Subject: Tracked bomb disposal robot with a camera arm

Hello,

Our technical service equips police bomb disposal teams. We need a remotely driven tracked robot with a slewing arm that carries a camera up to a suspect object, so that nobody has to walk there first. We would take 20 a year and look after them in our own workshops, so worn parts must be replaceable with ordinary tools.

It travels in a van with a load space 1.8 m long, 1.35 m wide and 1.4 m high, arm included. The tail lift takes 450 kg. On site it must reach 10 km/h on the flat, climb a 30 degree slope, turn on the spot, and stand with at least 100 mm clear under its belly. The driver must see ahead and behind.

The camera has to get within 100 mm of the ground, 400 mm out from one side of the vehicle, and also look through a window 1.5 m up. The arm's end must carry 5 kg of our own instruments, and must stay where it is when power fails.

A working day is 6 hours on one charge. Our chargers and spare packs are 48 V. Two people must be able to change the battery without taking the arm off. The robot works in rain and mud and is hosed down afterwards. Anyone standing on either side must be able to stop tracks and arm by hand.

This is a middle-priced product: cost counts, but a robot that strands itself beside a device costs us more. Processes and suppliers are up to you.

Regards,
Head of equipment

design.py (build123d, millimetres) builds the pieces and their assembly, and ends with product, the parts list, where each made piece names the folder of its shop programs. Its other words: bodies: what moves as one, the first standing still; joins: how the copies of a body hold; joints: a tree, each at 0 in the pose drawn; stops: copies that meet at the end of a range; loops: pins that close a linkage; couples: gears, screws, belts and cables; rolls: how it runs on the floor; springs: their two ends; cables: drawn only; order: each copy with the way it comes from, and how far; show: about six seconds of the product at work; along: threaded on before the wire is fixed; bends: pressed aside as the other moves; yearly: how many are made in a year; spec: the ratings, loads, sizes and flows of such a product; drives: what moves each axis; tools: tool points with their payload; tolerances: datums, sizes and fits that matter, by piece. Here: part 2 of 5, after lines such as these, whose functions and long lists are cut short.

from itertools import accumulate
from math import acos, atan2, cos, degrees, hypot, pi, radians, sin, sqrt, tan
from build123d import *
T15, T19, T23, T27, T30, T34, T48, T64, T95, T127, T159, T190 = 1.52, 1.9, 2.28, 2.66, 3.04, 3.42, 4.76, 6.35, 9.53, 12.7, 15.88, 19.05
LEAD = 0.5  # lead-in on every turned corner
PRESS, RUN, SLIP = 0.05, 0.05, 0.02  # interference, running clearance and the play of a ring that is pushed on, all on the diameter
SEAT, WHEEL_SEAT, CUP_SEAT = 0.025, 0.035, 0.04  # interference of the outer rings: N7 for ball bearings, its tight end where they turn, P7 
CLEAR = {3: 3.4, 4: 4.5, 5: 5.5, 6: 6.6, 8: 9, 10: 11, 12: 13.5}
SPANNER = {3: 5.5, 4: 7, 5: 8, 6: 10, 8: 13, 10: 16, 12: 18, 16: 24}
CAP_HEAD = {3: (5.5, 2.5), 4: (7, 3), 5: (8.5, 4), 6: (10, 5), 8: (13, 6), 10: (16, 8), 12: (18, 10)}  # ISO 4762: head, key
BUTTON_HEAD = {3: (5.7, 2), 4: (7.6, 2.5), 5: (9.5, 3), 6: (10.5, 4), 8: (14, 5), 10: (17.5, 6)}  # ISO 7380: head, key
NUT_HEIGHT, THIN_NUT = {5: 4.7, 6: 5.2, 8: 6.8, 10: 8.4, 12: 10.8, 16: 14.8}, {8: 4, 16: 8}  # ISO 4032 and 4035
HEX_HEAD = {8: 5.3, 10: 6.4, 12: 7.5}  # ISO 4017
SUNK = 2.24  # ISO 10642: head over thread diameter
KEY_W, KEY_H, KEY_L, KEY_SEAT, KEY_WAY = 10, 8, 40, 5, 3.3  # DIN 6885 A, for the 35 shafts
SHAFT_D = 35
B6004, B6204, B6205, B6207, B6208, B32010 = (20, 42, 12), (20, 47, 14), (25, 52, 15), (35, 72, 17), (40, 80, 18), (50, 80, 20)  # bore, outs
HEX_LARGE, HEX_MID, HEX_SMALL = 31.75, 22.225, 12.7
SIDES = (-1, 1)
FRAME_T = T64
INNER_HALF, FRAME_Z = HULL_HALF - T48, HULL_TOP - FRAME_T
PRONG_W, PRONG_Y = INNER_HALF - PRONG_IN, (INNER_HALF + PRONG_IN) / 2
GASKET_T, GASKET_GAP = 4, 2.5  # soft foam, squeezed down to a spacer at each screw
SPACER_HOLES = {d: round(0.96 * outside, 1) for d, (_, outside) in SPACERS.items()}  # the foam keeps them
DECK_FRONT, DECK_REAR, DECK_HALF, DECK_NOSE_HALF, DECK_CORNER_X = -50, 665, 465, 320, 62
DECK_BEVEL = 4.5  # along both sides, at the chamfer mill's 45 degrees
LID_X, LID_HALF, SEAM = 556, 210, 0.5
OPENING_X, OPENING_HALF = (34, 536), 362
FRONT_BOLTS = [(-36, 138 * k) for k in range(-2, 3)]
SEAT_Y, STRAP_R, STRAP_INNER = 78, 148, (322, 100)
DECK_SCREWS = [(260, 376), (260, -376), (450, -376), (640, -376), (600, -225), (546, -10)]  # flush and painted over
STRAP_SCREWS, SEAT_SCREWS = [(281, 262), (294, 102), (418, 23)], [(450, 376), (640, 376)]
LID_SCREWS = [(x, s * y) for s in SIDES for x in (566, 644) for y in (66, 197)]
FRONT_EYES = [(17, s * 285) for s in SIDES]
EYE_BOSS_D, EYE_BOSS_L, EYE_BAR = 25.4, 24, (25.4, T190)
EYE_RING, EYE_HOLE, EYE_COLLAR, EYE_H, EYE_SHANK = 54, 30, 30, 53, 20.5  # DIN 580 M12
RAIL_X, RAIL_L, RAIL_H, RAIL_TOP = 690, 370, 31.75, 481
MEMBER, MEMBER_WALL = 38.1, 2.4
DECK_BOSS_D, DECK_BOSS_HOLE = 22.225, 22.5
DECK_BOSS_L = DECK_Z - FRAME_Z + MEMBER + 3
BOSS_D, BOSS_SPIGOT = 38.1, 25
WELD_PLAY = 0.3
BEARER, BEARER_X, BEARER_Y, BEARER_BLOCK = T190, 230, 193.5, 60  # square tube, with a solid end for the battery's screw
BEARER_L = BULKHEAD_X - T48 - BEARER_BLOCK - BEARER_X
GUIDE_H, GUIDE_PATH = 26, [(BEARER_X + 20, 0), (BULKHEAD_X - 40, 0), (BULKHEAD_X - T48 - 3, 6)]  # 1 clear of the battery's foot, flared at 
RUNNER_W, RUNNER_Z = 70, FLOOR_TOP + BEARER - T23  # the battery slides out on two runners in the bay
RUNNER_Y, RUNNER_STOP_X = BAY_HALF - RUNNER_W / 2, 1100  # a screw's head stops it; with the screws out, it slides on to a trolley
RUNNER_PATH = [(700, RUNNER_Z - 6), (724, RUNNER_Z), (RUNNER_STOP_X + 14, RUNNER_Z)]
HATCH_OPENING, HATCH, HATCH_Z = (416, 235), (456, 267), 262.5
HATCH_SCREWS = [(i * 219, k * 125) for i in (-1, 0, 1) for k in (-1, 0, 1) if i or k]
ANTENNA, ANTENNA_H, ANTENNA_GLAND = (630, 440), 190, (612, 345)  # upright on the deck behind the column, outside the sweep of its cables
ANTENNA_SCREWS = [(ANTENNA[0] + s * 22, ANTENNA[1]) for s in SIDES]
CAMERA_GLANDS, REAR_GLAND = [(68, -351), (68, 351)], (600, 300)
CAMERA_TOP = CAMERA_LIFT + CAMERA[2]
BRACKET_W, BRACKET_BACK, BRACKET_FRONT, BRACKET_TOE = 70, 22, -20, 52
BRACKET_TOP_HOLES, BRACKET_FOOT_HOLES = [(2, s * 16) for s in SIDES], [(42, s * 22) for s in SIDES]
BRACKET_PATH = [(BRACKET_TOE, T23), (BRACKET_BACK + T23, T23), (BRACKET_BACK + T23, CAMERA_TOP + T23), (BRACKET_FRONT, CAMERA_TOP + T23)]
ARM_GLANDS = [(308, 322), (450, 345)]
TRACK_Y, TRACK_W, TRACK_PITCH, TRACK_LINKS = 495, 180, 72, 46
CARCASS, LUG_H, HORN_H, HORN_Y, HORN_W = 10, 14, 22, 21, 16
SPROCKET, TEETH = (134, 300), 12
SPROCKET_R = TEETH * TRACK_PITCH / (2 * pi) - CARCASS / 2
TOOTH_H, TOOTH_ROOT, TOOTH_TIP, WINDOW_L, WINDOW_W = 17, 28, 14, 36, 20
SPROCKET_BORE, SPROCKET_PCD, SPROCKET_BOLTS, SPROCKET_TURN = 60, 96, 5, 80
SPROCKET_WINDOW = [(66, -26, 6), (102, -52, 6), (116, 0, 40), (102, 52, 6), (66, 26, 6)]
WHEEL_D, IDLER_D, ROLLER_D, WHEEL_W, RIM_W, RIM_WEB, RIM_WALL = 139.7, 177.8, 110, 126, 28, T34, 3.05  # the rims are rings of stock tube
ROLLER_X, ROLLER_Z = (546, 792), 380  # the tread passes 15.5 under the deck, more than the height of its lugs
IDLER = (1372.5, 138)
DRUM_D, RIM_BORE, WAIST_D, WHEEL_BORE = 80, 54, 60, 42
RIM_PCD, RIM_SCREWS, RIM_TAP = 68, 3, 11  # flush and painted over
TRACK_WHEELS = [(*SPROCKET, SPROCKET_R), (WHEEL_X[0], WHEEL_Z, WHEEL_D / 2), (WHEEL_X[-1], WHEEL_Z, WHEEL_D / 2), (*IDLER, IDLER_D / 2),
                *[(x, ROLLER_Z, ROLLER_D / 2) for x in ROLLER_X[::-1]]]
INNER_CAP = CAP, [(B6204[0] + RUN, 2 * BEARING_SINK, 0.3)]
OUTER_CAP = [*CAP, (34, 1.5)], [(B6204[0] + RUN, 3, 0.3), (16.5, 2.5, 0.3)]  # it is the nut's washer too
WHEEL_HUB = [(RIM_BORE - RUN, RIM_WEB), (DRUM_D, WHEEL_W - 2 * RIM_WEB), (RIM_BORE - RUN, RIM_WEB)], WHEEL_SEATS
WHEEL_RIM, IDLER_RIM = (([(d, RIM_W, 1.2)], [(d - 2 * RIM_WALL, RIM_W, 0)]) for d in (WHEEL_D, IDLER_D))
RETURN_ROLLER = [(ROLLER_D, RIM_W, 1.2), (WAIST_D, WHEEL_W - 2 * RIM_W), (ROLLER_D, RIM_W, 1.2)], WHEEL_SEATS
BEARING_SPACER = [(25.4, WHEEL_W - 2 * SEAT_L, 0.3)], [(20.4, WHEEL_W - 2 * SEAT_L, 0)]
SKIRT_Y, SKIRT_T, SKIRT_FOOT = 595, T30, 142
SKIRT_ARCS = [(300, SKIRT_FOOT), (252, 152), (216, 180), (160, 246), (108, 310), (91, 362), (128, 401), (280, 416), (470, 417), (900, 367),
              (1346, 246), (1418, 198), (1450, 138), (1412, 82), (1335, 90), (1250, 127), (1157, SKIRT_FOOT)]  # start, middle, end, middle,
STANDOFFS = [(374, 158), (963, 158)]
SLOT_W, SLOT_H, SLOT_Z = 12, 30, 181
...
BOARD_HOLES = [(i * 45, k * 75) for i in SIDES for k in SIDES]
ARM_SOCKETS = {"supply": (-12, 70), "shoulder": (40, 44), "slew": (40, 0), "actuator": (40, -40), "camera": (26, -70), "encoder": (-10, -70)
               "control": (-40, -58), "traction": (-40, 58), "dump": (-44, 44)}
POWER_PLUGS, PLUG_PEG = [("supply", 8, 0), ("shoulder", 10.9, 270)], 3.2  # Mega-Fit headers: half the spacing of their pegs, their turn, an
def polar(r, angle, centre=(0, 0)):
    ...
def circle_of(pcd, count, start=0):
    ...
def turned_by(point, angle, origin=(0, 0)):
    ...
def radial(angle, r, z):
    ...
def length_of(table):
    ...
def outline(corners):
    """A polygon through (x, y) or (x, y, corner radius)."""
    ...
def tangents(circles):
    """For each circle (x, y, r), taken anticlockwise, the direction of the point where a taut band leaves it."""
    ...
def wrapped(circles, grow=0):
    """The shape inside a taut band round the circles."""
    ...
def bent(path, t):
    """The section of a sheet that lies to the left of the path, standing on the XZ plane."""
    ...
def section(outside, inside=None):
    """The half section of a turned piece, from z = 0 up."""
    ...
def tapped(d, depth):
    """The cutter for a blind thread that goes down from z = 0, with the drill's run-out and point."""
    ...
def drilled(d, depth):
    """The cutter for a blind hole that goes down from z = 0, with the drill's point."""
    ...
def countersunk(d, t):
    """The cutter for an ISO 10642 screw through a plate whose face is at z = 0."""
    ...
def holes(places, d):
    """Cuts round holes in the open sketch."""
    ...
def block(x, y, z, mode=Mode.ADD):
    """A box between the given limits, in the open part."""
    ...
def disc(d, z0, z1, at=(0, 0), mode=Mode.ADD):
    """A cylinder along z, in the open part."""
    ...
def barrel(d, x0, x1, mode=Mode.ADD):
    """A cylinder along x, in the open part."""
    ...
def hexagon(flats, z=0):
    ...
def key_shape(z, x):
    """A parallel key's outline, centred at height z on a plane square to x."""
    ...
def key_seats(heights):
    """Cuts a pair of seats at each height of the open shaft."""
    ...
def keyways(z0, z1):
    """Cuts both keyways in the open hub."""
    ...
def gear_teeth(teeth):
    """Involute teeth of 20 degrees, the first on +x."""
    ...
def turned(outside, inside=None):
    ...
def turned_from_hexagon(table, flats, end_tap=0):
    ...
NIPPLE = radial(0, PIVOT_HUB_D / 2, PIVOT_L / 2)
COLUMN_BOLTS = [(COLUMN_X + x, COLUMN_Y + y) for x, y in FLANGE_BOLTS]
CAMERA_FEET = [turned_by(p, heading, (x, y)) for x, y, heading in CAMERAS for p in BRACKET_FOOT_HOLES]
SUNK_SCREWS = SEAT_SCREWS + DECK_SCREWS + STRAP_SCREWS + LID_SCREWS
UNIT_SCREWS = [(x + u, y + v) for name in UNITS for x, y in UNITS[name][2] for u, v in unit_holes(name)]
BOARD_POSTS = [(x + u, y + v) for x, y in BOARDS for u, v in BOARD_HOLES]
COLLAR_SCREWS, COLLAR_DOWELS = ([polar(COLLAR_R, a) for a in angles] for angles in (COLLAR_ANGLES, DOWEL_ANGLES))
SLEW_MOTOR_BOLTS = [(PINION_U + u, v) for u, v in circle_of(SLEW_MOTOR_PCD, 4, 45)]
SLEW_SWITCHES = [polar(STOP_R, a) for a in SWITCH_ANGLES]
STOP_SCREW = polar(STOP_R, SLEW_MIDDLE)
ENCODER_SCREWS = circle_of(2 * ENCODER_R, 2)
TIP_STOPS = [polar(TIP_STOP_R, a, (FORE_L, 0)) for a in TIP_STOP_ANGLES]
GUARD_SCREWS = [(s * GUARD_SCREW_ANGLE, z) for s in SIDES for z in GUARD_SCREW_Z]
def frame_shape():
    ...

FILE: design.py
def strap_shape(play):
    front, near_edge, rear, far_edge = COLUMN_X - STRAP_R, COLUMN_Y - STRAP_R, OPENING_X[1] - play, OPENING_HALF - play
    with BuildSketch() as sketch:
        add(outline([(front, far_edge), (front, near_edge, STRAP_R), (rear, near_edge), (rear, STRAP_INNER[1]), (*STRAP_INNER, 20), (STRAP_INNER[0], far_edge)]))
        holes([at for at in COLUMN_BOLTS if at[1] < COLUMN_Y], DECK_BOSS_HOLE + WELD_PLAY)
        holes(ARM_GLANDS[:1], 17)
    return sketch.sketch


def make_deck_frame():
    """The flange on which the deck seals"""
    with BuildPart() as piece:
        with BuildSketch():
            add(frame_shape())
            holes(FRONT_BOLTS, CLEAR[8])
            holes(DECK_SCREWS + SEAT_SCREWS + LID_SCREWS, 6)
        extrude(amount=FRAME_T)
    return piece.part


def make_seam_strap():
    """Lies on the cross members, level with the frame."""
    with BuildPart() as piece:
        with BuildSketch():
            add(strap_shape(SEAM))
            holes(STRAP_SCREWS, 6)
        extrude(amount=FRAME_T)
    return piece.part


def make_deck_gasket():
    with BuildPart() as piece:
        with BuildSketch():
            add([frame_shape(), strap_shape(0)])
            holes(FRONT_BOLTS, SPACER_HOLES[8])
            holes(SUNK_SCREWS, SPACER_HOLES[6])
        extrude(amount=GASKET_T)
    return piece.part


def square_tube(size):
    with BuildSketch() as sketch:
        RectangleRounded(size, size, 2 * MEMBER_WALL)
        RectangleRounded(size - 2 * MEMBER_WALL, size - 2 * MEMBER_WALL, MEMBER_WALL, mode=Mode.SUBTRACT)
    return sketch.sketch


def make_cross_member():
    with BuildPart() as piece:
        extrude(Plane.XZ * square_tube(MEMBER), INNER_HALF, both=True)
        for s in SIDES:
            disc(DECK_BOSS_HOLE, -MEMBER, MEMBER, (0, COLUMN_Y + s * FLANGE_BOLT), Mode.SUBTRACT)
    return piece.part


def make_deck_boss():
    return turned([(DECK_BOSS_D, DECK_BOSS_L)], [(10, DECK_BOSS_L, 0)])


def make_eye_boss():
    return turned([(EYE_BOSS_D, EYE_BOSS_L)], [(12, EYE_BOSS_L, 0)])


def make_eye_bar():
    """Spans a prong under its skin, and takes the lifting eye's pull to both walls."""
    with BuildPart() as piece:
        Box(EYE_BAR[0], PRONG_W, EYE_BAR[1])
        disc(12, -EYE_BAR[1], EYE_BAR[1], mode=Mode.SUBTRACT)
    return piece.part


def make_stop_peg():
    return turned(STOP_PEG)


def make_pivot_doubler():
    with BuildPart() as piece:
        with BuildSketch():
            add(wrapped(DOUBLER))
            holes([(0, 0)], BOSS_D + WELD_PLAY)
            holes([BUMP], PEG_SPIGOT + WELD_PLAY)
            holes(DOUBLER_NOTCH[:1], DOUBLER_NOTCH[1])
        extrude(amount=T34)
    return piece.part


def make_hull_boss():
    return turned(*HULL_BOSS)


def make_bay_rail():
    with BuildPart() as piece:
        Box(RAIL_L, T64, RAIL_H)
    return piece.part


def make_battery_bearer():
    with BuildPart() as piece:
        extrude(Plane.YZ * square_tube(BEARER), BEARER_L)
    return piece.part


def make_bearer_block():
    with BuildPart() as piece:
        block((0, BEARER_BLOCK), (-BEARER / 2, BEARER / 2), (0, BEARER))
        disc(8, 0, BEARER, (BATTERY_SCREW_X - BEARER_X - BEARER_L, 0), Mode.SUBTRACT)
    return piece.part


def make_battery_guide():
    with BuildPart() as piece:
        extrude(bent(GUIDE_PATH, T23), GUIDE_H / 2, both=True)
    return piece.part


def make_battery_runner():
    with BuildPart() as piece:
        extrude(bent(RUNNER_PATH, T23), RUNNER_W / 2, both=True)
        disc(CLEAR[8], RUNNER_Z, BATTERY_Z, (RUNNER_STOP_X, 0), Mode.SUBTRACT)
    return piece.part


def make_battery_keeper():
    """The battery's foot slides under it."""
    with BuildPart() as piece:
        extrude(outline(KEEPER), T95)
    return piece.part


def make_tray_tab():
    with BuildPart() as piece:
        with BuildSketch():
            root = INNER_HALF - abs(TRAY_MOUNTS[0][1])
            add(outline([(-TAB[0] / 2, root - TAB[1], 8), (TAB[0] / 2, root - TAB[1], 8), (TAB[0] / 2, root), (-TAB[0] / 2, root)]))
            holes([(0, 0)], 6)
        extrude(amount=T64)
    return piece.part


def deck_shape():
    half = [(LID_X, LID_HALF, 3), (DECK_REAR, LID_HALF), (DECK_REAR, DECK_HALF, 4), (DECK_CORNER_X, DECK_HALF, 10), (DECK_FRONT, DECK_NOSE_HALF, 10)]
    return outline(half + [(c[0], -c[1], *c[2:]) for c in half[::-1]])


def seat_shape(grow):
    """The deck's far rear corner; its edge follows the foot of the base flange."""
    r, beyond = FLANGE_D / 2 + grow, 20
    with BuildSketch() as sketch:
        with Locations((COLUMN_X, COLUMN_Y)):
            Circle(r)
        add(outline([(COLUMN_X - r, COLUMN_Y), (COLUMN_X, SEAT_Y - grow), (DECK_REAR + beyond, SEAT_Y - grow), (DECK_REAR + beyond, DECK_HALF + beyond),
                     (COLUMN_X - r, DECK_HALF + beyond)]))
    return sketch.sketch


def bevel_sides():
    """Cuts the bevel along both sides of the open deck plate."""
    for s in SIDES:
        wedge = outline([(s * DECK_HALF, T64 - DECK_BEVEL), (s * DECK_HALF, T64), (s * (DECK_HALF - DECK_BEVEL), T64)])
        extrude(Plane.YZ * wedge, DECK_REAR, mode=Mode.SUBTRACT)


def make_deck():
    with BuildPart() as piece:
        with BuildSketch():
            add(deck_shape())
            add(seat_shape(SEAM), mode=Mode.SUBTRACT)
            holes(FRONT_BOLTS, CLEAR[8])
            holes(FRONT_EYES, CLEAR[12])
            holes(CAMERA_FEET[:4], 5)
            holes(CAMERA_GLANDS, 12)
        extrude(amount=T64)
        bevel_sides()
        with Locations([(x, y, T64) for x, y in DECK_SCREWS + STRAP_SCREWS]):
            add(countersunk(6, T64), mode=Mode.SUBTRACT)
    return piece.part


def make_arm_seat():
    with BuildPart() as piece:
        with BuildSketch():
            add(deck_shape())
            add(seat_shape(0), mode=Mode.INTERSECT)
            holes(COLUMN_BOLTS, CLEAR[10])
            holes([(COLUMN_X, COLUMN_Y)], 32)
            holes([REAR_GLAND, ANTENNA_GLAND], 12)
            holes(ANTENNA_SCREWS, 4)
            holes(ARM_GLANDS, 16)
        extrude(amount=T64)
        bevel_sides()
        with Locations([(x, y, T64) for x, y in SEAT_SCREWS]):
            add(countersunk(6, T64), mode=Mode.SUBTRACT)
    return piece.part


def make_deck_lid():
    """Opens over the battery's terminals, main fuse and screws."""
    with BuildPart() as piece:
        with BuildSketch():
            with Locations(((LID_X + SEAM + DECK_REAR) / 2, 0)):
                RectangleRounded(DECK_REAR - LID_X - SEAM, 2 * (LID_HALF - SEAM), 3)
            holes(CAMERA_FEET[4:], 5)
        extrude(amount=T64)
        with Locations([(x, y, T64) for x, y in LID_SCREWS]):
            add(countersunk(6, T64), mode=Mode.SUBTRACT)
    return piece.part


def make_battery_hatch():
    with BuildPart() as piece:
        with BuildSketch():
            RectangleRounded(*HATCH, 8)
            holes(HATCH_SCREWS, CLEAR[4])
        extrude(amount=T48)
    return piece.part


def make_hatch_gasket():
    with BuildPart() as piece:
        with BuildSketch():
            RectangleRounded(*HATCH, 8)
            RectangleRounded(*HATCH_OPENING, 3, mode=Mode.SUBTRACT)
            holes(HATCH_SCREWS, SPACER_HOLES[4])
        extrude(amount=GASKET_T)
    return piece.part


def make_electronics_tray():
    with BuildPart() as piece:
        with BuildSketch():
            with Locations((sum(TRAY_X) / 2, 0)):
                RectangleRounded(TRAY_X[1] - TRAY_X[0], 2 * TRAY_HALF, 8)
            for x, y, length, width in TRAY_WINDOWS:
                with Locations((x, y)):
                    RectangleRounded(length, width, 8, mode=Mode.SUBTRACT)
            holes(TRAY_MOUNTS, CLEAR[6])
            holes(UNIT_SCREWS, 4)
            holes(BOARD_POSTS, 3)
        extrude(amount=T64)
    return piece.part


def make_camera_bracket():
    with BuildPart() as piece:
        extrude(bent(BRACKET_PATH, T23), BRACKET_W / 2, both=True)
        for at in BRACKET_TOP_HOLES + BRACKET_FOOT_HOLES:
            disc(CLEAR[5], 0, CAMERA_TOP + T23, at, Mode.SUBTRACT)
    return piece.part


def make_circuit_board(pegs=()):
    with BuildPart() as piece:
        with BuildSketch():
            RectangleRounded(*BOARD, BOARD_CORNER)
            holes(BOARD_HOLES, 3.2)
            for at in pegs:
                holes([at], 3)
        extrude(amount=BOARD_T)
    return piece.part


def make_control_board():
    return make_circuit_board()


def make_arm_driver_board():
    return make_circuit_board([turned_by((s * half, -PLUG_PEG), turn, ARM_SOCKETS[name]) for name, half, turn in POWER_PLUGS for s in SIDES])


# ================================================================ running gear
def make_skirt():
    with BuildPart() as piece:
        with BuildSketch():
            with BuildLine():
                for k in range(0, len(SKIRT_ARCS) - 1, 2):
                    ThreePointArc(*SKIRT_ARCS[k:k + 3])
                Line(SKIRT_ARCS[-1], SKIRT_ARCS[0])
            make_face()
            add(outline(SKIRT_WINDOW), mode=Mode.SUBTRACT)
            holes([*STANDOFFS, (ROLLER_X[0], ROLLER_Z)], CLEAR[8])
            with Locations(IDLER):
                SlotCenterToCenter(2 * TAKE_UP, CLEAR[8], mode=Mode.SUBTRACT)
            with Locations([(x, SLOT_Z) for x in SLOT_X]):
                RectangleRounded(SLOT_W, SLOT_H, 2, mode=Mode.SUBTRACT)
            end, w = CROSS_L / 2, CROSS_W / 2
            blade = [(-end, 0), (w - end + 8, -w - 2), (w - end + 10, -w), (end - 14, -w), (end - 12, -w - 3), (end, -w - 3), (end - 6, 0)]
            for angle in (45, 135):
                with Locations(Location(CROSS, angle)):
                    add(outline(blade + [(x, -y) for x, y in blade[-2:0:-1]]), mode=Mode.SUBTRACT)
        extrude(amount=SKIRT_T, dir=(0, 0, 1))
    return piece.part


def make_skirt_standoff():
    return turned_from_hexagon(SKIRT_STANDOFF, HEX_MID, END_TAP)


def make_skirt_spacer():
    return turned(*SKIRT_SPACER)


def make_swing_arm():
    with BuildPart() as piece:
        with BuildSketch():
            add(wrapped(ARM_OUTLINE))
            add(outline(ARM_WINDOW), mode=Mode.SUBTRACT)
            holes([(0, 0)], ARM_BORE + WELD_PLAY)
            holes([ARM_AXLE, ARM_EAR], 16)
        extrude(amount=T127)
    return piece.part


def make_pivot_hub():
    """A nipple fills the room between the two bushes with grease."""
    with BuildPart() as piece:
        revolve(section(*PIVOT_HUB), Axis.Z)
        with Locations(NIPPLE):
            Cylinder(6 / 2, PIVOT_HUB_D / 2, mode=Mode.SUBTRACT)
    return piece.part


def make_bush():
    return turned(*BUSH)


def make_pivot_pin():
    return turned_from_hexagon(PIVOT_PIN, HEX_LARGE)


def make_damper_pin():
    return turned_from_hexagon(DAMPER_PIN, HEX_MID)


def make_wheel_axle():
    return turned_from_hexagon(WHEEL_AXLE, HEX_LARGE, END_TAP)


def make_wheel_hub():
    with BuildPart() as piece:
        revolve(section(*WHEEL_HUB), Axis.Z)
        with Locations([Plane((x, y, z), z_dir=(0, 0, up)) for x, y in circle_of(RIM_PCD, RIM_SCREWS) for z, up in ((RIM_WEB, -1), (WHEEL_W - RIM_WEB, 1))]):
            add(tapped(4, RIM_TAP), mode=Mode.SUBTRACT)
    return piece.part


def rim_face(d):
    with BuildPart() as piece:
        with BuildSketch():
            Circle((d - 2 * RIM_WALL - WELD_PLAY) / 2)
            holes([(0, 0)], RIM_BORE + 0.2)
        extrude(amount=RIM_WEB)
        with Locations([(x, y, RIM_WEB) for x, y in circle_of(RIM_PCD, RIM_SCREWS)]):
            add(countersunk(4, RIM_WEB), mode=Mode.SUBTRACT)
    return piece.part


def rim_back(d):
    """Closes the rim, and is the face on which the track's horns run"""
    with BuildPart() as piece:
        with BuildSketch():
            Circle((d - 2 * RIM_WALL - WELD_PLAY) / 2)
            holes([(0, 0)], DRUM_D + WELD_PLAY)
        extrude(amount=T15)
    return piece.part


def make_wheel_rim():
    return turned(*WHEEL_RIM)


def make_wheel_face():
    return rim_face(WHEEL_D)


def make_wheel_back():
    return rim_back(WHEEL_D)


def make_idler_rim():
    return turned(*IDLER_RIM)


def make_idler_face():
    return rim_face(IDLER_D)


def make_idler_back():
    return rim_back(IDLER_D)


def make_inner_cap():
    return turned(*INNER_CAP)


def make_outer_cap():
    return turned(*OUTER_CAP)


def make_return_roller():
    return turned(*RETURN_ROLLER)


def make_bearing_spacer():
    return turned(*BEARING_SPACER)

def make_tension_pad():
    """Stands out behind the prong; the draw screw goes through its end."""
    with BuildPart() as piece:
        with BuildSketch():
            add(outline(TENSION_PAD))
            for (x, z), pins, width in [((0, 0), DRAW_PIN_X, PAD_SLOT), *[(at, 0, CLEAR[12]) for at in CLAMP_SCREWS]]:
                with Locations((x + (pins + TAKE_UP - RETRACT) / 2, z)):
                    SlotCenterToCenter(pins + TAKE_UP + RETRACT, width, mode=Mode.SUBTRACT)
        extrude(amount=T127)
        with Locations((0, 0, T127 / 2)):
            barrel(CLEAR[8], DRAW_PIN_X + TAKE_UP, PAD_END, Mode.SUBTRACT)
    return piece.part


def make_skirt_lug():
    """A jack screw goes through it, and pushes the yoke on the axle's outer end aft."""
    with BuildPart() as piece:
        Box(*LUG, JACK_HEIGHT + LUG_EDGE, align=(Align.MAX, Align.CENTER, Align.MIN))
        with Locations((0, 0, JACK_HEIGHT)):
            barrel(8, -LUG[0], 0, Mode.SUBTRACT)
    return piece.part


def make_tension_plate():
    with BuildPart() as piece:
        with BuildSketch():
            add(wrapped(TENSION_PLATE))
            holes([(0, 0), (DRAW_PIN_X, 0)], 16)
            holes(CLAMP_SCREWS, 12)
        extrude(amount=T159)
    return piece.part


def make_draw_pin():
    """The draw screw's nut."""
    with BuildPart() as piece:
        revolve(section(DRAW_PIN), Axis.Z)
        with Locations((0, 0, T127 / 2)):
            barrel(8, -PAD_SLOT, PAD_SLOT, Mode.SUBTRACT)
    return piece.part


def make_tension_yoke():
    with BuildPart() as piece:
        with BuildSketch():
            add(outline(TENSION_YOKE))
            holes([(0, 0)], CLEAR[8])
        extrude(amount=T127)
    return piece.part


def make_sprocket():
    root, tip = degrees(TOOTH_ROOT / 2 / SPROCKET_R), degrees(TOOTH_TIP / 2 / (SPROCKET_R + TOOTH_H))
    with BuildPart() as piece:
        with BuildSketch():
            with BuildLine():
                for k in range(TEETH):
                    a = 360 * k / TEETH
                    flanks = ((SPROCKET_R, a - root), (SPROCKET_R + TOOTH_H, a - tip), (SPROCKET_R + TOOTH_H, a + tip), (SPROCKET_R, a + root))
                    FilletPolyline(*[polar(*p) for p in flanks], radius=4)
                    CenterArc((0, 0), SPROCKET_R, a + root, 360 / TEETH - 2 * root)
            make_face()
            holes([(0, 0)], SPROCKET_BORE)
            holes(circle_of(SPROCKET_PCD, SPROCKET_BOLTS), CLEAR[10])
            with PolarLocations(0, SPROCKET_BOLTS, 180 / SPROCKET_BOLTS):
                add(outline(SPROCKET_WINDOW), mode=Mode.SUBTRACT)
        extrude(amount=T127)
    return piece.part


def make_sprocket_hub():
    with BuildPart() as piece:
        revolve(section(*SPROCKET_HUB), Axis.Z)
        for at in circle_of(SPROCKET_PCD, SPROCKET_BOLTS):
            disc(10, 0, HUB_L, at, Mode.SUBTRACT)
        keyways(0, HUB_L)
    return piece.part


def make_drive_shaft():
    with BuildPart() as piece:
        revolve(section(DRIVE_SHAFT), Axis.Z)
        key_seats([z - SHAFT_START for z in DRIVE_KEYS])
        with Locations((0, 0, length_of(DRIVE_SHAFT))):
            add(tapped(12, SHAFT_TAP), mode=Mode.SUBTRACT)
    return piece.part


def make_drive_housing():
    with BuildPart() as piece:
        revolve(section(*DRIVE_HOUSING), Axis.Z)
        for at in circle_of(DRIVE_PCD, DRIVE_BOLTS):
            disc(CLEAR[8], 0, PILOT_L + DRIVE_FLANGE_T, at, Mode.SUBTRACT)
        for at in REDUCER_SCREWS:
            disc(CLEAR[10], 0, PILOT_L + DRIVE_FLANGE_T, at, Mode.SUBTRACT)
    return piece.part


def make_drive_spacer():
    return turned(*DRIVE_SPACER)


def make_end_washer():
    with BuildPart() as piece:
        with BuildSketch():
            Circle(END_WASHER_D / 2)
            holes([(0, 0)], CLEAR[12])
        extrude(amount=T48)
    return piece.part


# ================================================================ slew
def make_base_flange():
    with BuildPart() as piece:
        with BuildSketch():
            Circle(FLANGE_D / 2)
            holes([(0, 0)], SPINDLE_PILOT[0])
            holes(FLANGE_BOLTS, CLEAR[10])
            holes(circle_of(GEAR_PCD, GEAR_SCREWS, 30), 8)
        extrude(amount=T127)
    return piece.part


def make_slew_spindle():
    with BuildPart() as piece:
        revolve(section(SLEW_SPINDLE, [(SPINDLE_BORE, length_of(SLEW_SPINDLE), 0)]), Axis.Z)
        for at in circle_of(GEAR_PCD, GEAR_SCREWS, 30):
            disc(CLEAR[8], 0, GEAR_Z - SPINDLE_Z, at, Mode.SUBTRACT)
    return piece.part


def make_slew_gear():
    with BuildPart() as piece:
        extrude(gear_teeth(GEAR_TEETH), GEAR_W, dir=(0, 0, 1))
        revolve(section([(2 * MODULE * GEAR_TEETH, GEAR_W, 0)], SLEW_GEAR[1]), Axis.Z, mode=Mode.INTERSECT)
        for at in circle_of(GEAR_PCD, GEAR_SCREWS, 30):
            disc(CLEAR[8], 0, GEAR_WEB, at, Mode.SUBTRACT)
        disc(8, 0, GEAR_WEB, STOP_SCREW, Mode.SUBTRACT)
    return piece.part


def make_slew_pinion():
    with BuildPart() as piece:
        extrude(gear_teeth(PINION_TEETH), PINION_W, dir=(0, 0, 1))
        revolve(section([(2 * MODULE * PINION_TEETH, PINION_W, 0)], SLEW_PINION[1]), Axis.Z, mode=Mode.INTERSECT)
        block((0, PINION_BORE / 2 + PINION_KEY[1]), (-PINION_KEY[0] / 2, PINION_KEY[0] / 2), (0, PINION_W), Mode.SUBTRACT)
    return piece.part


COLUMN_TAPS = [(6, 14, DRIVE_PLATE_TOP, -1, circle_of(PLATE_PCD, PLATE_SCREWS)), (8, 18, COLUMN_TOP, 1, COLLAR_SCREWS), (4, 11, POCKET_Z, 1, ENCODER_SCREWS)]
DOWEL_D, DOWEL_DEPTH = 8, 12
DOWEL_SLOT = 11  # the motor plate's second dowel only clocks it, in a slot that points at the first


def make_column():
    """The housing that turns on the spindle."""
    with BuildPart() as piece:
        revolve(section(*COLUMN), Axis.Z)
        for d, depth, z, up, places in COLUMN_TAPS:
            with Locations([Plane((x, y, z - COLUMN_Z), z_dir=(0, 0, up)) for x, y in places]):
                add(tapped(d, depth), mode=Mode.SUBTRACT)
        for at in COLLAR_DOWELS:
            disc(DOWEL_D, COLUMN_TOP - COLUMN_Z - DOWEL_DEPTH, COLUMN_TOP - COLUMN_Z, at, Mode.SUBTRACT)
    return piece.part


def make_drive_plate():
    """Carries the motor plate, the shroud, the stop and both limit switches."""
    with BuildPart() as piece:
        with BuildSketch():
            Circle(SHROUD_R - SHROUD_T - 0.2)
            with Locations((PINION_U / 2, 0)):
                SlotCenterToCenter(PINION_U, 2 * DRIVE_LOBE)
            with Locations(MOTOR_PLATE_SCREWS):
                Circle(MOTOR_PLATE_EAR)
            holes([(0, 0)], COLUMN_SPIGOT[0])
            holes([(PINION_U, 0)], PINION_HOLE)
            holes(circle_of(PLATE_PCD, PLATE_SCREWS), CLEAR[6])
            holes(SLEW_SWITCHES + MOTOR_PLATE_SCREWS, 8)
            holes(MOTOR_PLATE_DOWELS, DOWEL_D)
        extrude(amount=T95)
    return piece.part


def make_motor_plate():
    """Lifts out with the slew gearmotor and its pinion."""
    with BuildPart() as piece:
        with BuildSketch():
            ears = [MOTOR_PLATE_SCREWS[1], *MOTOR_PLATE_DOWELS[::-1], MOTOR_PLATE_SCREWS[0]]
            add(wrapped([(PINION_U, 0, DRIVE_LOBE), *[(*at, MOTOR_PLATE_EAR) for at in ears]]))
            holes([(PINION_U, 0)], SLEW_MOTOR_SPIGOT)
            holes(SLEW_MOTOR_BOLTS, CLEAR[6])
            holes(MOTOR_PLATE_SCREWS, CLEAR[8])
            holes(MOTOR_PLATE_DOWELS[:1], DOWEL_D)
            with Locations(MOTOR_PLATE_DOWELS[1]):
                SlotOverall(DOWEL_SLOT, DOWEL_D, rotation=90, mode=Mode.SUBTRACT)
        extrude(amount=T95)
    return piece.part


def make_slew_stop():
    with BuildPart() as piece:
        Box(*SLEW_STOP)
    return piece.part


def make_pinion_cover():
    with BuildPart() as piece:
        with BuildSketch():
            with Locations((PINION_U / 2, 0)):
                SlotCenterToCenter(PINION_U, 2 * (DRIVE_LOBE + 0.1 + T23))
                SlotCenterToCenter(PINION_U, 2 * (DRIVE_LOBE + 0.1), mode=Mode.SUBTRACT)
            split(bisect_by=Plane.YZ.offset(COVER_U))
        extrude(amount=COVER_H)
    return piece.part


def make_cover_floor():
    """Closes the pinion's cover from below; the pinion's washer and screw stand in its hole."""
    with BuildPart() as piece:
        with BuildSketch():
            with Locations((PINION_U / 2, 0)):
                SlotCenterToCenter(PINION_U, 2 * DRIVE_LOBE)
            Circle(SHROUD_R + 0.1, mode=Mode.SUBTRACT)
            holes([(PINION_U, 0)], COVER_HOLE)
        extrude(amount=T15)
    return piece.part


def open_ring(outside, inside, gap):
    """A ring that is open toward +x by the gap's angle on each side."""
    with BuildSketch() as sketch:
        with BuildLine():
            for r in (outside, inside):
                CenterArc((0, 0), r, gap, 360 - 2 * gap)
            for s in SIDES:
                Line(polar(inside, s * gap), polar(outside, s * gap))
        make_face()
    return sketch.sketch


def make_shroud():
    with BuildPart() as piece:
        add(make_ring(2 * (SHROUD_R - SHROUD_T), 2 * SHROUD_R, COVER_Z + T15 - SHROUD_Z))
        for gap, top in ((MESH_OPEN, DRIVE_PLATE_Z), (SHROUD_OPEN, TURRET_Z)):
            extrude(open_ring(SHROUD_R, SHROUD_R - SHROUD_T, gap), top - SHROUD_Z, dir=(0, 0, 1))
        split(bisect_by=Plane((0, 0, SHROUD_TOP - SHROUD_Z), z_dir=(-SHROUD_SLOPE, 0, 1)), keep=Keep.BOTTOM)
        with Locations([radial(a, SHROUD_R, z - SHROUD_Z) for a, z in (*GUARD_SCREWS, ANCHOR)]):
            Cylinder(CLEAR[5] / 2, 4 * SHROUD_T, mode=Mode.SUBTRACT)
        with Locations(radial(SHROUD_HOLE[0], SHROUD_R, SHROUD_HOLE[1] - SHROUD_Z)):
            Cylinder(CLEAR[3] / 2, 4 * SHROUD_T, mode=Mode.SUBTRACT)
    return piece.part


def make_shroud_ring():
    with BuildPart() as piece:
        extrude(open_ring(SHROUD_R - SHROUD_T - 0.2, COLLAR_D / 2 + 1, SHROUD_OPEN), T27, dir=(0, 0, 1))
    return piece.part


def guard_edge(inset):
    """One side of the guard's outer face, or of a line inset from it: tab, flat, crease, flank and half the drum."""
    r, crease_r = SHROUD_R + GUARD_T - inset, GUARD_CREASE_R + inset
    knee = polar(r, GUARD_KNEE)
    flat_end = polar(GUARD_FLAT, GUARD_KNEE - 90, knee)
    centre = polar(crease_r, GUARD_KNEE, flat_end)
    crease_end = polar(crease_r, 270, centre)
    with BuildLine() as edge:
        CenterArc((0, 0), r, GUARD_KNEE, GUARD_TAB - GUARD_KNEE)
        Line(knee, flat_end)
        CenterArc(centre, crease_r, 180 + GUARD_KNEE, 90 - GUARD_KNEE)
        Line(crease_end, (GUARD_U, crease_end[1]))
        CenterArc((GUARD_U, 0), crease_end[1], 0, 90)
    return edge.line


def make_guard():
    with BuildPart() as piece:
        with BuildSketch():
            with BuildLine():
                add([guard_edge(0), guard_edge(GUARD_T)])
                Line(polar(SHROUD_R, GUARD_TAB), polar(SHROUD_R + GUARD_T, GUARD_TAB))
                mirror(about=Plane.XZ)
            make_face()
        extrude(amount=GUARD_TOP - GUARD_Z, dir=(0, 0, 1))
        with Locations([radial(a, SHROUD_R, z - GUARD_Z) for a, z in GUARD_SCREWS]):
            Cylinder(CLEAR[5] / 2, 4 * GUARD_T, mode=Mode.SUBTRACT)
        with Locations([radial(s * GUARD_SCREW_ANGLE, SHROUD_R, GUARD_SPARE_Z - GUARD_Z) for s in SIDES]):
            Cylinder(CLEAR[3] / 2, 4 * GUARD_T, mode=Mode.SUBTRACT)
    return piece.part


def make_guard_lid():
    with BuildPart() as piece:
        with BuildSketch():
            with BuildLine():
                add(guard_edge(0))
                mirror(about=Plane.XZ)
                Line(polar(SHROUD_R + GUARD_T, GUARD_TAB), polar(SHROUD_R + GUARD_T, -GUARD_TAB))
            make_face()
            split(bisect_by=Plane.YZ.offset(GUARD_LID_U))
            holes([(PINION_U, 0)], GUARD_HOLE_D)
        extrude(amount=GUARD_T, dir=(0, 0, 1))
    return piece.part


# ================================================================ turret and shoulder
def make_turret_plate():
    with BuildPart() as piece:
        with BuildSketch():
            add(outline(TURRET_PLATE))
            Circle(COLLAR_D / 2)
            holes(COLLAR_SCREWS, CLEAR[8])
            holes(COLLAR_DOWELS, DOWEL_D)
            holes([STOP_BOLT], 10)
            holes(TURRET_GLANDS, 12)
        extrude(amount=T159)
    return piece.part


def cheek_shape(r, foot):
    """A round head over a narrower foot, about the shoulder's axis."""
    drop = SHOULDER[1] - TURRET_Z
    touch = polar(r, degrees(atan2(-drop, foot) + acos(r / hypot(foot, drop))))
    with BuildSketch() as sketch:
        with BuildLine():
            Polyline((-touch[0], touch[1]), (-foot, -drop), (foot, -drop), touch)
            ThreePointArc(touch, (0, r), (-touch[0], touch[1]))
        make_face()
    return sketch.sketch


def make_near_cheek():
    with BuildPart() as piece:
        with BuildSketch():
            add(cheek_shape(NEAR_CHEEK_R, NEAR_CHEEK_FOOT))
            holes([(0, 0)], SENSOR_D)
            holes(circle_of(HUB_PCD, HUB_BOLTS, HUB_TURN), CLEAR[10])
        extrude(amount=T95)
    return piece.part


def make_far_cheek():
    with BuildPart() as piece:
        with BuildSketch():
            add(cheek_shape(FAR_CHEEK_R, FAR_CHEEK_FOOT))
            holes([(0, 0)], FAR_CHEEK_LIP)
            holes(circle_of(GEARMOTOR_PCD, GEARMOTOR_BOLTS), 8)
        extrude(amount=T190)
        disc(B6207[1], T190 - B6207[2], T190, mode=Mode.SUBTRACT)
    return piece.part


def make_actuator_post():
    with BuildPart() as piece:
        with BuildSketch():
            add(outline(POST))
            holes([(0, ACTUATOR_FOOT[1] - TURRET_Z)], ACTUATOR_EYE)
        extrude(amount=T95)
    return piece.part


def make_heel_stop():
    with BuildPart() as piece:
        Box(*HEEL_STOP, align=(Align.MIN, Align.CENTER, Align.MIN))
    return piece.part


def make_trunnion():
    with BuildPart() as piece:
        revolve(section(*TRUNNION), Axis.Z)
        for at in circle_of(HUB_PCD, HUB_BOLTS):
            disc(10, 0, TRUNNION_FLANGE, at, Mode.SUBTRACT)
        with Locations(radial(HUB_TURN - SENSOR_WAY_ANGLE, 0, TRUNNION_FLANGE / 2)):
            Cylinder(SENSOR_WAY / 2, TRUNNION[0][0][0], align=(Align.CENTER, Align.CENTER, Align.MIN), mode=Mode.SUBTRACT)
    return piece.part


def make_pilot_plug():
    """Centres the trunnion on the cheek; the thread is for drawing it."""
    return turned(PILOT_PLUG, [(5, length_of(PILOT_PLUG), 0)])


def make_shoulder_hub():
    with BuildPart() as piece:
        revolve(section(*SHOULDER_HUB), Axis.Z)
        with Locations([Plane((x, y, 0), z_dir=(0, 0, -1)) for x, y in circle_of(LINK_HUB_PCD, HUB_BOLTS, 30)]):
            add(countersunk(8, LINK_HUB_T), mode=Mode.SUBTRACT)
        keyways(0, LINK_HUB_L)
    return piece.part


def make_shoulder_shaft():
    with BuildPart() as piece:
        revolve(section(SHOULDER_SHAFT), Axis.Z)
        key_seats(SHOULDER_KEYS)
        disc(MAGNET[0] + 0.1, 0, MAGNET_SEAT, mode=Mode.SUBTRACT)
    return piece.part


# ================================================================ arm
def upper_link_shape():
    """Two round ends joined by hollow flanks."""
    roots, elbows = [], []
    with BuildSketch() as sketch:
        with BuildLine():
            for s, r in zip(SIDES, FLANK_R):
                a, b = r + ROOT_R, r + ELBOW_R
                x = (a * a - b * b + UPPER_L**2) / (2 * UPPER_L)
                y = s * sqrt(a * a - x * x)
                roots.append((x * ROOT_R / a, y * ROOT_R / a))
                elbows.append((UPPER_L + (x - UPPER_L) * ELBOW_R / b, y * ELBOW_R / b))
                ThreePointArc(roots[-1], (x, y - s * r), elbows[-1])
            ThreePointArc(roots[0], (-ROOT_R, 0), roots[1])
            ThreePointArc(elbows[0], (UPPER_L + ELBOW_R, 0), elbows[1])
        make_face()
        with Locations(polar(HEEL[0] / 2, HEEL[1])):
            SlotCenterToCenter(HEEL[0], 2 * HEEL_R, rotation=HEEL[1])
        fillet(sketch.vertices().sort_by_distance((*polar(ROOT_R, HEEL[1]), 0))[:2], HEEL_BLEND)
    return sketch.sketch


def make_upper_link():
    with BuildPart() as piece:
        with BuildSketch():
            add(upper_link_shape())
            holes([(0, 0)], LINK_BORE)
            holes([(UPPER_L, 0)], ELBOW_LIP)
            for x, y, d in UPPER_HOLES:
                holes([(x, y)], d)
        extrude(amount=LINK_T, dir=(0, 0, 1))
        chamfer(piece.faces().sort_by(Axis.Z)[-1].outer_wire().edges(), LINK_EDGE)
        disc(LINK_HUB_D, 0, LINK_HUB_T, mode=Mode.SUBTRACT)
        for d, depth in ((B6205[1], B6205[2]), (ELBOW_WAY, CHEEK_T), (B6004[1], CHEEK_T + FORK_W + B6004[2])):
            disc(d, 0, depth, (UPPER_L, 0), Mode.SUBTRACT)
        for at in ELBOW_SWITCHES:
            disc(8, 0, CHEEK_T, at, Mode.SUBTRACT)
        disc(SIGHT_HOLE, LINK_T - CHEEK_T, LINK_T, ELBOW_SWITCHES[0], Mode.SUBTRACT)
        with BuildSketch(Plane.XZ):
            with Locations((UPPER_L, LINK_T / 2)):
                RectangleRounded(2 * (UPPER_L - FORK_X), FORK_W, FORK_R)
        extrude(amount=ROOT_R, both=True, mode=Mode.SUBTRACT)
        with Locations([Plane((x, y, LINK_HUB_T), z_dir=(0, 0, -1)) for x, y in circle_of(LINK_HUB_PCD, HUB_BOLTS, 30)]):
            add(tapped(8, LINK_HUB_TAP), mode=Mode.SUBTRACT)
        with Locations([(*at, LINK_T) for at in (STRUT_FOOT, *SPARE_HOLES)]):
            add(tapped(8, STUD_TAP), mode=Mode.SUBTRACT)
        with Locations([Plane((x, y, 0), z_dir=(0, 0, -1)) for x, y, _ in LINK_CLIPS]):
            add(tapped(5, CLIP_TAP), mode=Mode.SUBTRACT)
        with Locations([Plane((UPPER_L + x, y, 0), z_dir=(0, 0, -1)) for x, y in circle_of(*ELBOW_CAP_SCREWS)]):
            add(tapped(4, ELBOW_CAP_TAP), mode=Mode.SUBTRACT)
    return piece.part


def make_elbow_pin():
    with BuildPart() as piece:
        revolve(section(ELBOW_PIN), Axis.Z)
        disc(MAGNET[0] + 0.1, 0, MAGNET_SEAT, mode=Mode.SUBTRACT)
        with Locations((0, 0, length_of(ELBOW_PIN))):
            add(tapped(10, ELBOW_TAP), mode=Mode.SUBTRACT)
    return piece.part


def make_elbow_collar():
    return turned(*ELBOW_COLLAR)


def make_elbow_cap():
    """Holds the far bearing's outer ring, and carries the angle sensor."""
    with BuildPart() as piece:
        revolve(section(*ELBOW_CAP), Axis.Z)
        with Locations([(x, y, length_of(ELBOW_CAP[0])) for x, y in circle_of(*ELBOW_CAP_SCREWS)]):
            add(countersunk(4, length_of(ELBOW_CAP[0])), mode=Mode.SUBTRACT)
    return piece.part


def make_fold_stop():
    return turned(*FOLD_STOP)


def make_forearm():
    tail_top, tail_bottom = polar(TAIL_R, 100, TAIL), polar(TAIL_R, 276, TAIL)
    tip_top, tip_bottom = polar(TIP_R, 85, (FORE_L, 0)), polar(TIP_R, 266, (FORE_L, 0))
    ear = polar(TAIL_R, TAIL_EAR_ANGLE, TAIL)
    with BuildPart() as piece:
        with BuildSketch() as sketch:
            with BuildLine():
                for edge in ([tail_top, *FORE_BACK, tip_top], [tail_bottom, *FORE_BELLY, tip_bottom]):
                    ThreePointArc(*edge[:3])
                    ThreePointArc(*edge[2:])
                ThreePointArc(tail_top, polar(TAIL_R, 180, TAIL), tail_bottom)
                ThreePointArc(tip_top, (FORE_L + TIP_R, 0), tip_bottom)
            make_face()
            with Locations(Location(ear, TAIL_EAR_ANGLE + 180)):
                Circle(TAIL_EAR_R)
            fillet(sketch.vertices().sort_by_distance((*ear, 0))[:2], TAIL_EAR_BLEND)
            for x, y, d in FORE_HOLES:
                holes([(x, y)], d)
            holes([(0, 0)], BUSH_OD)
            holes([TAIL], TAIL_SEAT[0])
            holes([(FORE_L, 0)], TIP_BORE)
            holes([*TIP_STOPS, *STRUT_SCREWS, *[clip[:2] for clip in CLIPS[:2]]], 5)
        extrude(amount=T190, dir=(0, 0, 1))
        with Locations([Plane((x, y, 0), z_dir=(0, 0, -1)) for x, y, _ in CLIPS[2:]]):
            add(tapped(5, CLIP_TAP), mode=Mode.SUBTRACT)
        with Locations(Plane((*FOLD_STOP_AT, 0), z_dir=(0, 0, -1))):
            add(tapped(8, FOLD_STOP_TAP), mode=Mode.SUBTRACT)
    return piece.part


def make_tail_pin():
    with BuildPart() as piece:
        revolve(section(TAIL_PIN), Axis.Z)
        with Locations(Plane((0, 0, 0), z_dir=(0, 0, -1))):
            add(tapped(10, TAIL_TAP), mode=Mode.SUBTRACT)
    return piece.part


def make_strut_bracket():
    with BuildPart() as piece:
        with BuildSketch():
            add(outline(STRUT_BRACKET))
            holes([STRUT_HEAD], 8)
            holes(STRUT_SCREWS, CLEAR[5])
        extrude(amount=T127)
    return piece.part


def make_lower_stud():
    return turned_from_hexagon(LOWER_STUD, HEX_SMALL)


def make_upper_stud():
    return turned_from_hexagon(UPPER_STUD, HEX_SMALL)


def make_friction_washer():
    with BuildPart() as piece:
        with BuildSketch():
            Circle(BLOCK_R - 1)
            holes([(0, 0)], 10.5)
            holes([polar(TIP_STOP_R, a) for a in TIP_STOP_ANGLES], CLEAR[5])
        extrude(amount=FRICTION_T)
    return piece.part


def block_shape():
    with BuildSketch() as sketch:
        Circle(BLOCK_R)
        half = [(0, BLOCK_H / 2), (BLOCK_L - BLOCK_NOSE[0], BLOCK_H / 2, 2), (BLOCK_L, BLOCK_NOSE[1])]
        add(outline(half + [(c[0], -c[1], *c[2:]) for c in half[::-1]]))
        fillet(sketch.vertices().filter_by(lambda v: 0 < v.X < BLOCK_R), 10)
    return sketch.sketch


def arc_shape():
    with BuildSketch() as sketch:
        SlotArc(Edge.make_circle(TIP_STOP_R, start_angle=ARC_ENDS[0], end_angle=ARC_ENDS[1]), ARC_W)
    return sketch.sketch


def make_tip_block():
    with BuildPart() as piece:
        extrude(block_shape(), BLOCK_T)
        disc(TIP_BORE, 0, BLOCK_T, mode=Mode.SUBTRACT)
        block((-BLOCK_R, BLOCK_ROOT), (-BLOCK_R, BLOCK_R), (BLOCK_CHEEK, BLOCK_T - BLOCK_CHEEK), Mode.SUBTRACT)
        extrude(Pos(0, 0, BLOCK_T) * arc_shape(), BLOCK_CHEEK, dir=(0, 0, -1), mode=Mode.SUBTRACT)
        with Locations(Plane((BLOCK_L, 0, BLOCK_T / 2), z_dir=(1, 0, 0))):
            add(drilled(12, STEM_SOCKET), mode=Mode.SUBTRACT)
        with Locations(Plane((BLOCK_L + STEM_SCREWS[0][0], -BLOCK_H / 2, BLOCK_T / 2), z_dir=(0, 1, 0))):
            Cylinder(6 / 2, BLOCK_H, mode=Mode.SUBTRACT)
    return piece.part

def make_head_stem():
    with BuildPart() as piece:
        revolve(section(STEM), Axis.Z)
        with Locations(radial(90, 0, length_of(STEM) / 2)):
            Cylinder(STEM_HOLE / 2, 2 * STEM_D, mode=Mode.SUBTRACT)
        with Locations([radial(180, r, STEM[0][1] + z) for z, r in STEM_SCREWS]):
            add(drilled(*DIMPLE), mode=Mode.SUBTRACT)
    return piece.part


def make_head_housing():
    with BuildPart() as piece:
        with BuildSketch():
            RectangleRounded(HEAD, HEAD, HEAD_R)
        extrude(amount=HEAD_L)
        chamfer(piece.edges().group_by(Axis.Z)[0], HEAD_EDGE)
        for d, depth in (HEAD_SEAT, HEAD_ROOM):
            disc(d, HEAD_L - depth, HEAD_L, mode=Mode.SUBTRACT)
        disc(HEAD_SOCKET[0], 0, HEAD_SOCKET[1], mode=Mode.SUBTRACT)
        chamfer(piece.edges().group_by(Axis.Z)[-1].sort_by(SortBy.LENGTH)[-1], LEAD)  # lead-in for the O-ring
        with Locations([(x, y, HEAD_L) for x, y in HEAD_SCREWS]):
            add(tapped(3, HEAD_TAP), mode=Mode.SUBTRACT)
        with Locations(radial(0, HEAD / 2, HEAD_GLAND_Z)):
            Cylinder(12 / 2, HEAD - HEAD_ROOM[0] + 6, mode=Mode.SUBTRACT)
        with Locations(radial(180, HEAD / 2, STEM_SCREWS[1][0] - STEM_L)):
            Cylinder(6 / 2, HEAD, mode=Mode.SUBTRACT)
        with Locations((*CAMERA_PEG, HEAD_L - HEAD_SEAT[1])):
            add(drilled(*PEG_HOLE), mode=Mode.SUBTRACT)
        with Locations([Plane((-HEAD / 2, y, INSTRUMENT_PLATE_Z + x), z_dir=(-1, 0, 0)) for x, y in INSTRUMENT_SCREWS]):
            add(tapped(4, HEAD_TAP), mode=Mode.SUBTRACT)
    return piece.part


def make_instrument_plate():
    """Lies under the head; the holes on both sides of it take the instruments' M6 screws."""
    with BuildPart() as piece:
        with BuildSketch():
            RectangleRounded(*INSTRUMENT_PLATE, 6)
            holes(INSTRUMENT_HOLES, CLEAR[6])
        extrude(amount=T48)
        with Locations([(x, y, T48) for x, y in INSTRUMENT_SCREWS]):
            add(countersunk(4, T48), mode=Mode.SUBTRACT)
    return piece.part


def make_head_bezel():
    with BuildPart() as piece:
        with BuildSketch():
            RectangleRounded(HEAD, HEAD, HEAD_R)
            holes([(0, 0)], BEZEL_HOLE)
        extrude(amount=T48)
        with Locations([(x, y, T48) for x, y in HEAD_SCREWS]):
            add(countersunk(3, T48), mode=Mode.SUBTRACT)
    return piece.part


# ================================================================ standard parts
def socket_screw(d, length, head, key, top):
    """head: (radius, z) up the head's side; the shank points down."""
    with BuildPart() as piece:
        shank = [(0, -length), (d / 2 - 0.1 * d, -length), (d / 2, 0.1 * d - length)]
        revolve(Plane.XZ * outline([*shank, *head, (0, top)]), Axis.Z)
        extrude(hexagon(key, top), -0.4 * d, mode=Mode.SUBTRACT)
    return piece.part


def make_cap_screw(d, length):
    r, key = CAP_HEAD[d][0] / 2, CAP_HEAD[d][1]
    return socket_screw(d, length, [(d / 2, 0), (r, 0), (r, 0.9 * d), (r - 0.1 * d, d)], key, d)


def make_button_screw(d, length):
    r, key, h = BUTTON_HEAD[d][0] / 2, BUTTON_HEAD[d][1], 0.55 * d
    return socket_screw(d, length, [(d / 2, 0), (r, 0), (r, 0.15 * h), (0.88 * r, 0.45 * h), (0.68 * r, 0.78 * h), (0.44 * r, h)], key, h)


def make_sunk_screw(d, length):
    return socket_screw(d, length, [(d / 2, (1 - SUNK) * d / 2), (SUNK * d / 2, 0)], BUTTON_HEAD[d][1], 0)


def make_set_screw(d, length):
    return socket_screw(d, length, [(d / 2, 0)], d / 2, 0)


def make_shoulder_screw(d, length, thread, thread_l, head):
    """ISO 7379."""
    side = [(thread / 2, -length), ((d - RUN) / 2, -length), ((d - RUN) / 2, 0), (head[0] / 2, 0), (head[0] / 2, head[1] - 1), (head[0] / 2 - 1, head[1])]
    return socket_screw(thread, length + thread_l, side, d / 2, head[1])


def make_hex_bolt(d, length):
    with BuildPart() as piece:
        extrude(hexagon(SPANNER[d]), HEX_HEAD[d])
        disc(d, -length, 0)
    return piece.part


def make_nut(d, locking=True, heights=NUT_HEIGHT):
    with BuildPart() as piece:
        revolve(section([(SPANNER[d] * CORNERS, heights[d], SPANNER[d] * (CORNERS - 1) / 2)]), Axis.Z)
        extrude(hexagon(SPANNER[d]), heights[d], mode=Mode.INTERSECT)
        if locking:
            with Locations((0, 0, heights[d])):
                Cone(0.47 * SPANNER[d], 0.4 * SPANNER[d], 0.3 * d, align=(Align.CENTER, Align.CENTER, Align.MIN))
        disc(d, 0, 2 * d, mode=Mode.SUBTRACT)
    return piece.part


def make_ring(bore, outside, width):
    """Washers, lip seals and the like."""
    return turned([(outside, width, 0)], [(bore, width, 0)])


def make_pin(d, length):
    return turned([(d, length, 0.1 * min(d, length))])


def make_ball_bearing(bore, outside, width):
    """The inner ring with its row of balls, and the outer ring."""
    race, balls, side = bore + 0.32 * (outside - bore), bore + 0.7 * (outside - bore), width / 4
    return (turned([(race, side, 0), (balls, 2 * side, 0), (race, side, 0)], [(bore, width, 0)]),
            turned([(outside, width, 0.3)], [(balls - 3, side - 0.03, 0), (balls + 0.06, 2 * side + 0.06, 0), (balls - 3, side - 0.03, 0)]))


def make_taper_bearing(bore, outside, width):
    """Cone and cup; the cone's back face is at z = 0."""
    wide, narrow = outside / 2 - 4, outside / 2 - 9
    with BuildPart() as cone:
        revolve(Plane.XZ * outline([(bore / 2, 0), (wide - 6, 0), (wide, 3), (narrow, width - 1), (bore / 2, width - 1)]), Axis.Z)
    with BuildPart() as cup:
        revolve(Plane.XZ * outline([(wide + 0.05, 3), (outside / 2, 3), (outside / 2, width), (narrow + 0.05, width), (narrow + 0.05, width - 1)]), Axis.Z)
    return cone.part, cup.part


def make_key():
    with BuildPart() as piece:
        extrude(key_shape(0, SHAFT_D / 2 - KEY_SEAT), KEY_H)
    return piece.part


def make_spindle_nut():
    """GUK 50 x 1.5, with its nylon ring on top."""
    with BuildPart() as piece:
        revolve(section([(61, 2, 0), (70, 8), (62, 4, 1)], [(50, 14, 0)]), Axis.Z)
        with PolarLocations(35, 4):
            Box(5, 6, 24, mode=Mode.SUBTRACT)
    return piece.part


def make_o_ring(bore, cord):
    with BuildPart() as piece:
        Torus((bore + cord) / 2, cord / 2)
    return piece.part


def make_gland(d):
    flats, dome, h, bore = {12: (15, 16.7, 22, 6.5), 16: (19, 21.2, 25, 10)}[d]
    with BuildPart() as piece:
        extrude(hexagon(flats), 3.5)
        disc(d, -8, 6)
        revolve(Plane.XZ * outline([(0, 5.5), (dome / 2, 5.5), (dome / 2, h - 5), (0.36 * dome, h), (0, h)]), Axis.Z)
        disc(bore, -8, h, mode=Mode.SUBTRACT)
    return piece.part


def make_grease_nipple():
    """DIN 71412 A, M6."""
    with BuildPart() as piece:
        extrude(hexagon(7), 3)
        revolve(section([(6, 5, 0.6), (4.5, 5.5, 0), (6.5, 4.5, 1.5)]).moved(Pos(0, 0, -5)), Axis.Z)
    return piece.part


def make_lifting_eye():
    with BuildPart() as piece:
        with Locations(Plane.XZ * Pos(0, EYE_H - EYE_RING / 2 + 2)):
            Torus((EYE_RING + EYE_HOLE) / 4, (EYE_RING - EYE_HOLE) / 4)
        with Locations((0, 0, 4)):
            Cone(EYE_COLLAR / 2, EYE_COLLAR / 2 - 3, 8)
        disc(12, -EYE_SHANK, 0)
    return piece.part


def make_stud_mount(d, h, thread, stud, tapped_top):
    """Rubber mounts and board posts: a tapped body on a stud."""
    with BuildPart() as piece:
        disc(d, 0, h)
        disc(thread, -stud, 0)
        disc(thread, h - tapped_top, h, mode=Mode.SUBTRACT)
    return piece.part


# ================================================================ bought units
def track_stations(shift):
    """Each link's place on the track's inner face, shifted by a part of the pitch: x along, z outward."""
    leave, runs = tangents(TRACK_WHEELS), []
    for k, (x, z, r) in enumerate(TRACK_WHEELS):
        nx, nz, nr = TRACK_WHEELS[(k + 1) % len(TRACK_WHEELS)]
        runs.append((radians((leave[k] - leave[k - 1]) % 360) * (r + CARCASS / 2), (x, z, r), leave[k - 1], True))
        runs.append((sqrt((nx - x) ** 2 + (nz - z) ** 2 - (nr - r) ** 2), (x, z, r), leave[k], False))
    total, places = sum(run[0] for run in runs), []
    first = radians((SPROCKET_TURN - leave[-1]) % (360 / TEETH)) * (SPROCKET_R + CARCASS / 2)
    for link in range(TRACK_LINKS):
        s = (first + (link + shift) * total / TRACK_LINKS) % total
        for length, (x, z, r), angle, curved in runs:
            if s <= length:
                break
            s -= length
        angle += degrees(s / (r + CARCASS / 2)) * curved
        at = polar(0 if curved else s, angle + 90, polar(r, angle, (x, z)))
        places.append(Plane((at[0], 0, at[1]), x_dir=(-sin(radians(angle)), 0, cos(radians(angle))), z_dir=(cos(radians(angle)), 0, sin(radians(angle)))))
    return places


def frustum(base, top, z0, z1):
    """A block that tapers from its base at z0 to its top at z1."""
    dx, dy = (base[0] - top[0]) / 2, (base[1] - top[1]) / 2
    with BuildPart() as piece:
        with Locations((0, 0, (z0 + z1) / 2)):
            Wedge(base[0], abs(z1 - z0), base[1], dx, dy, base[0] - dx, base[1] - dy, rotation=(90 if z1 > z0 else -90, 0, 0))
    return piece.part


def make_track():
    """Steel-cored rubber track: tread blocks outside, two rows of guide horns inside, a window for each tooth."""
    edge_lug = frustum((40, 58), (22, 48), CARCASS / 2, CARCASS + LUG_H)
    mid_lug = frustum((30, 44), (18, 36), CARCASS / 2, CARCASS + LUG_H)
    horn = frustum((30, HORN_W), (14, HORN_W - 6), 3, -HORN_H)
    with BuildPart() as piece:
        with BuildSketch(Plane.XZ):
            add(wrapped(TRACK_WHEELS, CARCASS))
            add(wrapped(TRACK_WHEELS), mode=Mode.SUBTRACT)
        extrude(amount=TRACK_W / 2, both=True)
        with Locations(track_stations(0)):
            Box(WINDOW_L, WINDOW_W, 3 * CARCASS, mode=Mode.SUBTRACT)
        add([place * Pos(0, s * (TRACK_W / 2 - 30)) * edge_lug for place in track_stations(0.25) for s in SIDES]
            + [place * mid_lug for place in track_stations(0.5)]
            + [place * Pos(0, s * HORN_Y) * horn for place in track_stations(0.5) for s in SIDES])
        split(bisect_by=Plane.XY)
    return piece.part


def eye(outside, bore, width):
    """An eye at the origin with its pin along z, in the open part."""
    disc(outside, -width / 2, width / 2)
    disc(bore, -width, width, mode=Mode.SUBTRACT)


def make_damper():
    """Body and rod of the coil-over, each from its own eye along x."""
    floor = 68
    piston = DAMPER_L + DAMPER_SAG - floor
    with BuildPart() as body:
        barrel(16, 0, DAMPER_SEAT - 5)
        barrel(COIL_OD + 2, DAMPER_SEAT - 5, DAMPER_SEAT)
        barrel(30, DAMPER_SEAT, floor + 6)
        barrel(22, floor - 8 - DAMPER_STROKE, floor, Mode.SUBTRACT)
        barrel(10.05, floor, floor + 6, Mode.SUBTRACT)
        eye(24, DAMPER_EYE, DAMPER_W)
    with BuildPart() as rod:
        barrel(16, 0, DAMPER_SEAT - 5)
        barrel(COIL_OD + 2, DAMPER_SEAT - 5, DAMPER_SEAT)
        barrel(10, DAMPER_SEAT, piston)
        barrel(21.95, piston, piston + 8)
        eye(24, DAMPER_EYE, DAMPER_W)
    return body.part, rod.part


def motor_flange(z):
    with BuildSketch(Plane.XY.offset(z)) as sketch:
        Rectangle(MOTOR_FRAME, MOTOR_FRAME, rotation=45)
        Circle(82, mode=Mode.INTERSECT)
    return sketch.sketch


def make_track_reducer():
    """Case, hollow output and input hub; the mounting face is z = 0 and the motor sits below."""
    with BuildPart() as case:
        disc(B6208[1] - SEAT - 0.03, 0, REDUCER_SPIGOT)
        revolve(section([(DRIVE_FLANGE, 16, 0), (DRIVE_PILOT, REDUCER_PILOT)]).moved(Pos(0, 0, -16)), Axis.Z)
        disc(122, 14 - REDUCER_L, -16)
        extrude(motor_flange(-REDUCER_L), 16)
        disc(60, -REDUCER_L, REDUCER_SPIGOT, mode=Mode.SUBTRACT)
        for z in (-74, -58):
            disc(90, z - 0.05, z + 10.05, mode=Mode.SUBTRACT)
        disc(110, -REDUCER_L, 4 - REDUCER_L, mode=Mode.SUBTRACT)
        for at in circle_of(DRIVE_PCD, DRIVE_BOLTS):
            disc(8, -16, 0, at, Mode.SUBTRACT)
        for at in REDUCER_SCREWS:
            disc(6, -16, 0, at, Mode.SUBTRACT)
        for at in circle_of(MOTOR_PCD, 4):
            disc(8, -REDUCER_L, 16 - REDUCER_L, at, Mode.SUBTRACT)
    with BuildPart() as output:
        disc(59.95, -60, 2)
        disc(88, -58, -48)
        disc(SHAFT_D, -54, 2, mode=Mode.SUBTRACT)
        chamfer(output.edges().group_by(Axis.Z)[-1].sort_by(SortBy.LENGTH)[0], 1)
        keyways(-54, 2)
    with BuildPart() as hub:
        disc(59.95, 6 - REDUCER_L, -60.5)
        disc(88, -74, -64)
        disc(MOTOR_SHAFT, 6 - REDUCER_L, -66, mode=Mode.SUBTRACT)
        block((0, MOTOR_SHAFT / 2 + 2.8), (-3, 3), (6 - REDUCER_L, -66), Mode.SUBTRACT)
    return case.part, output.part, hub.part
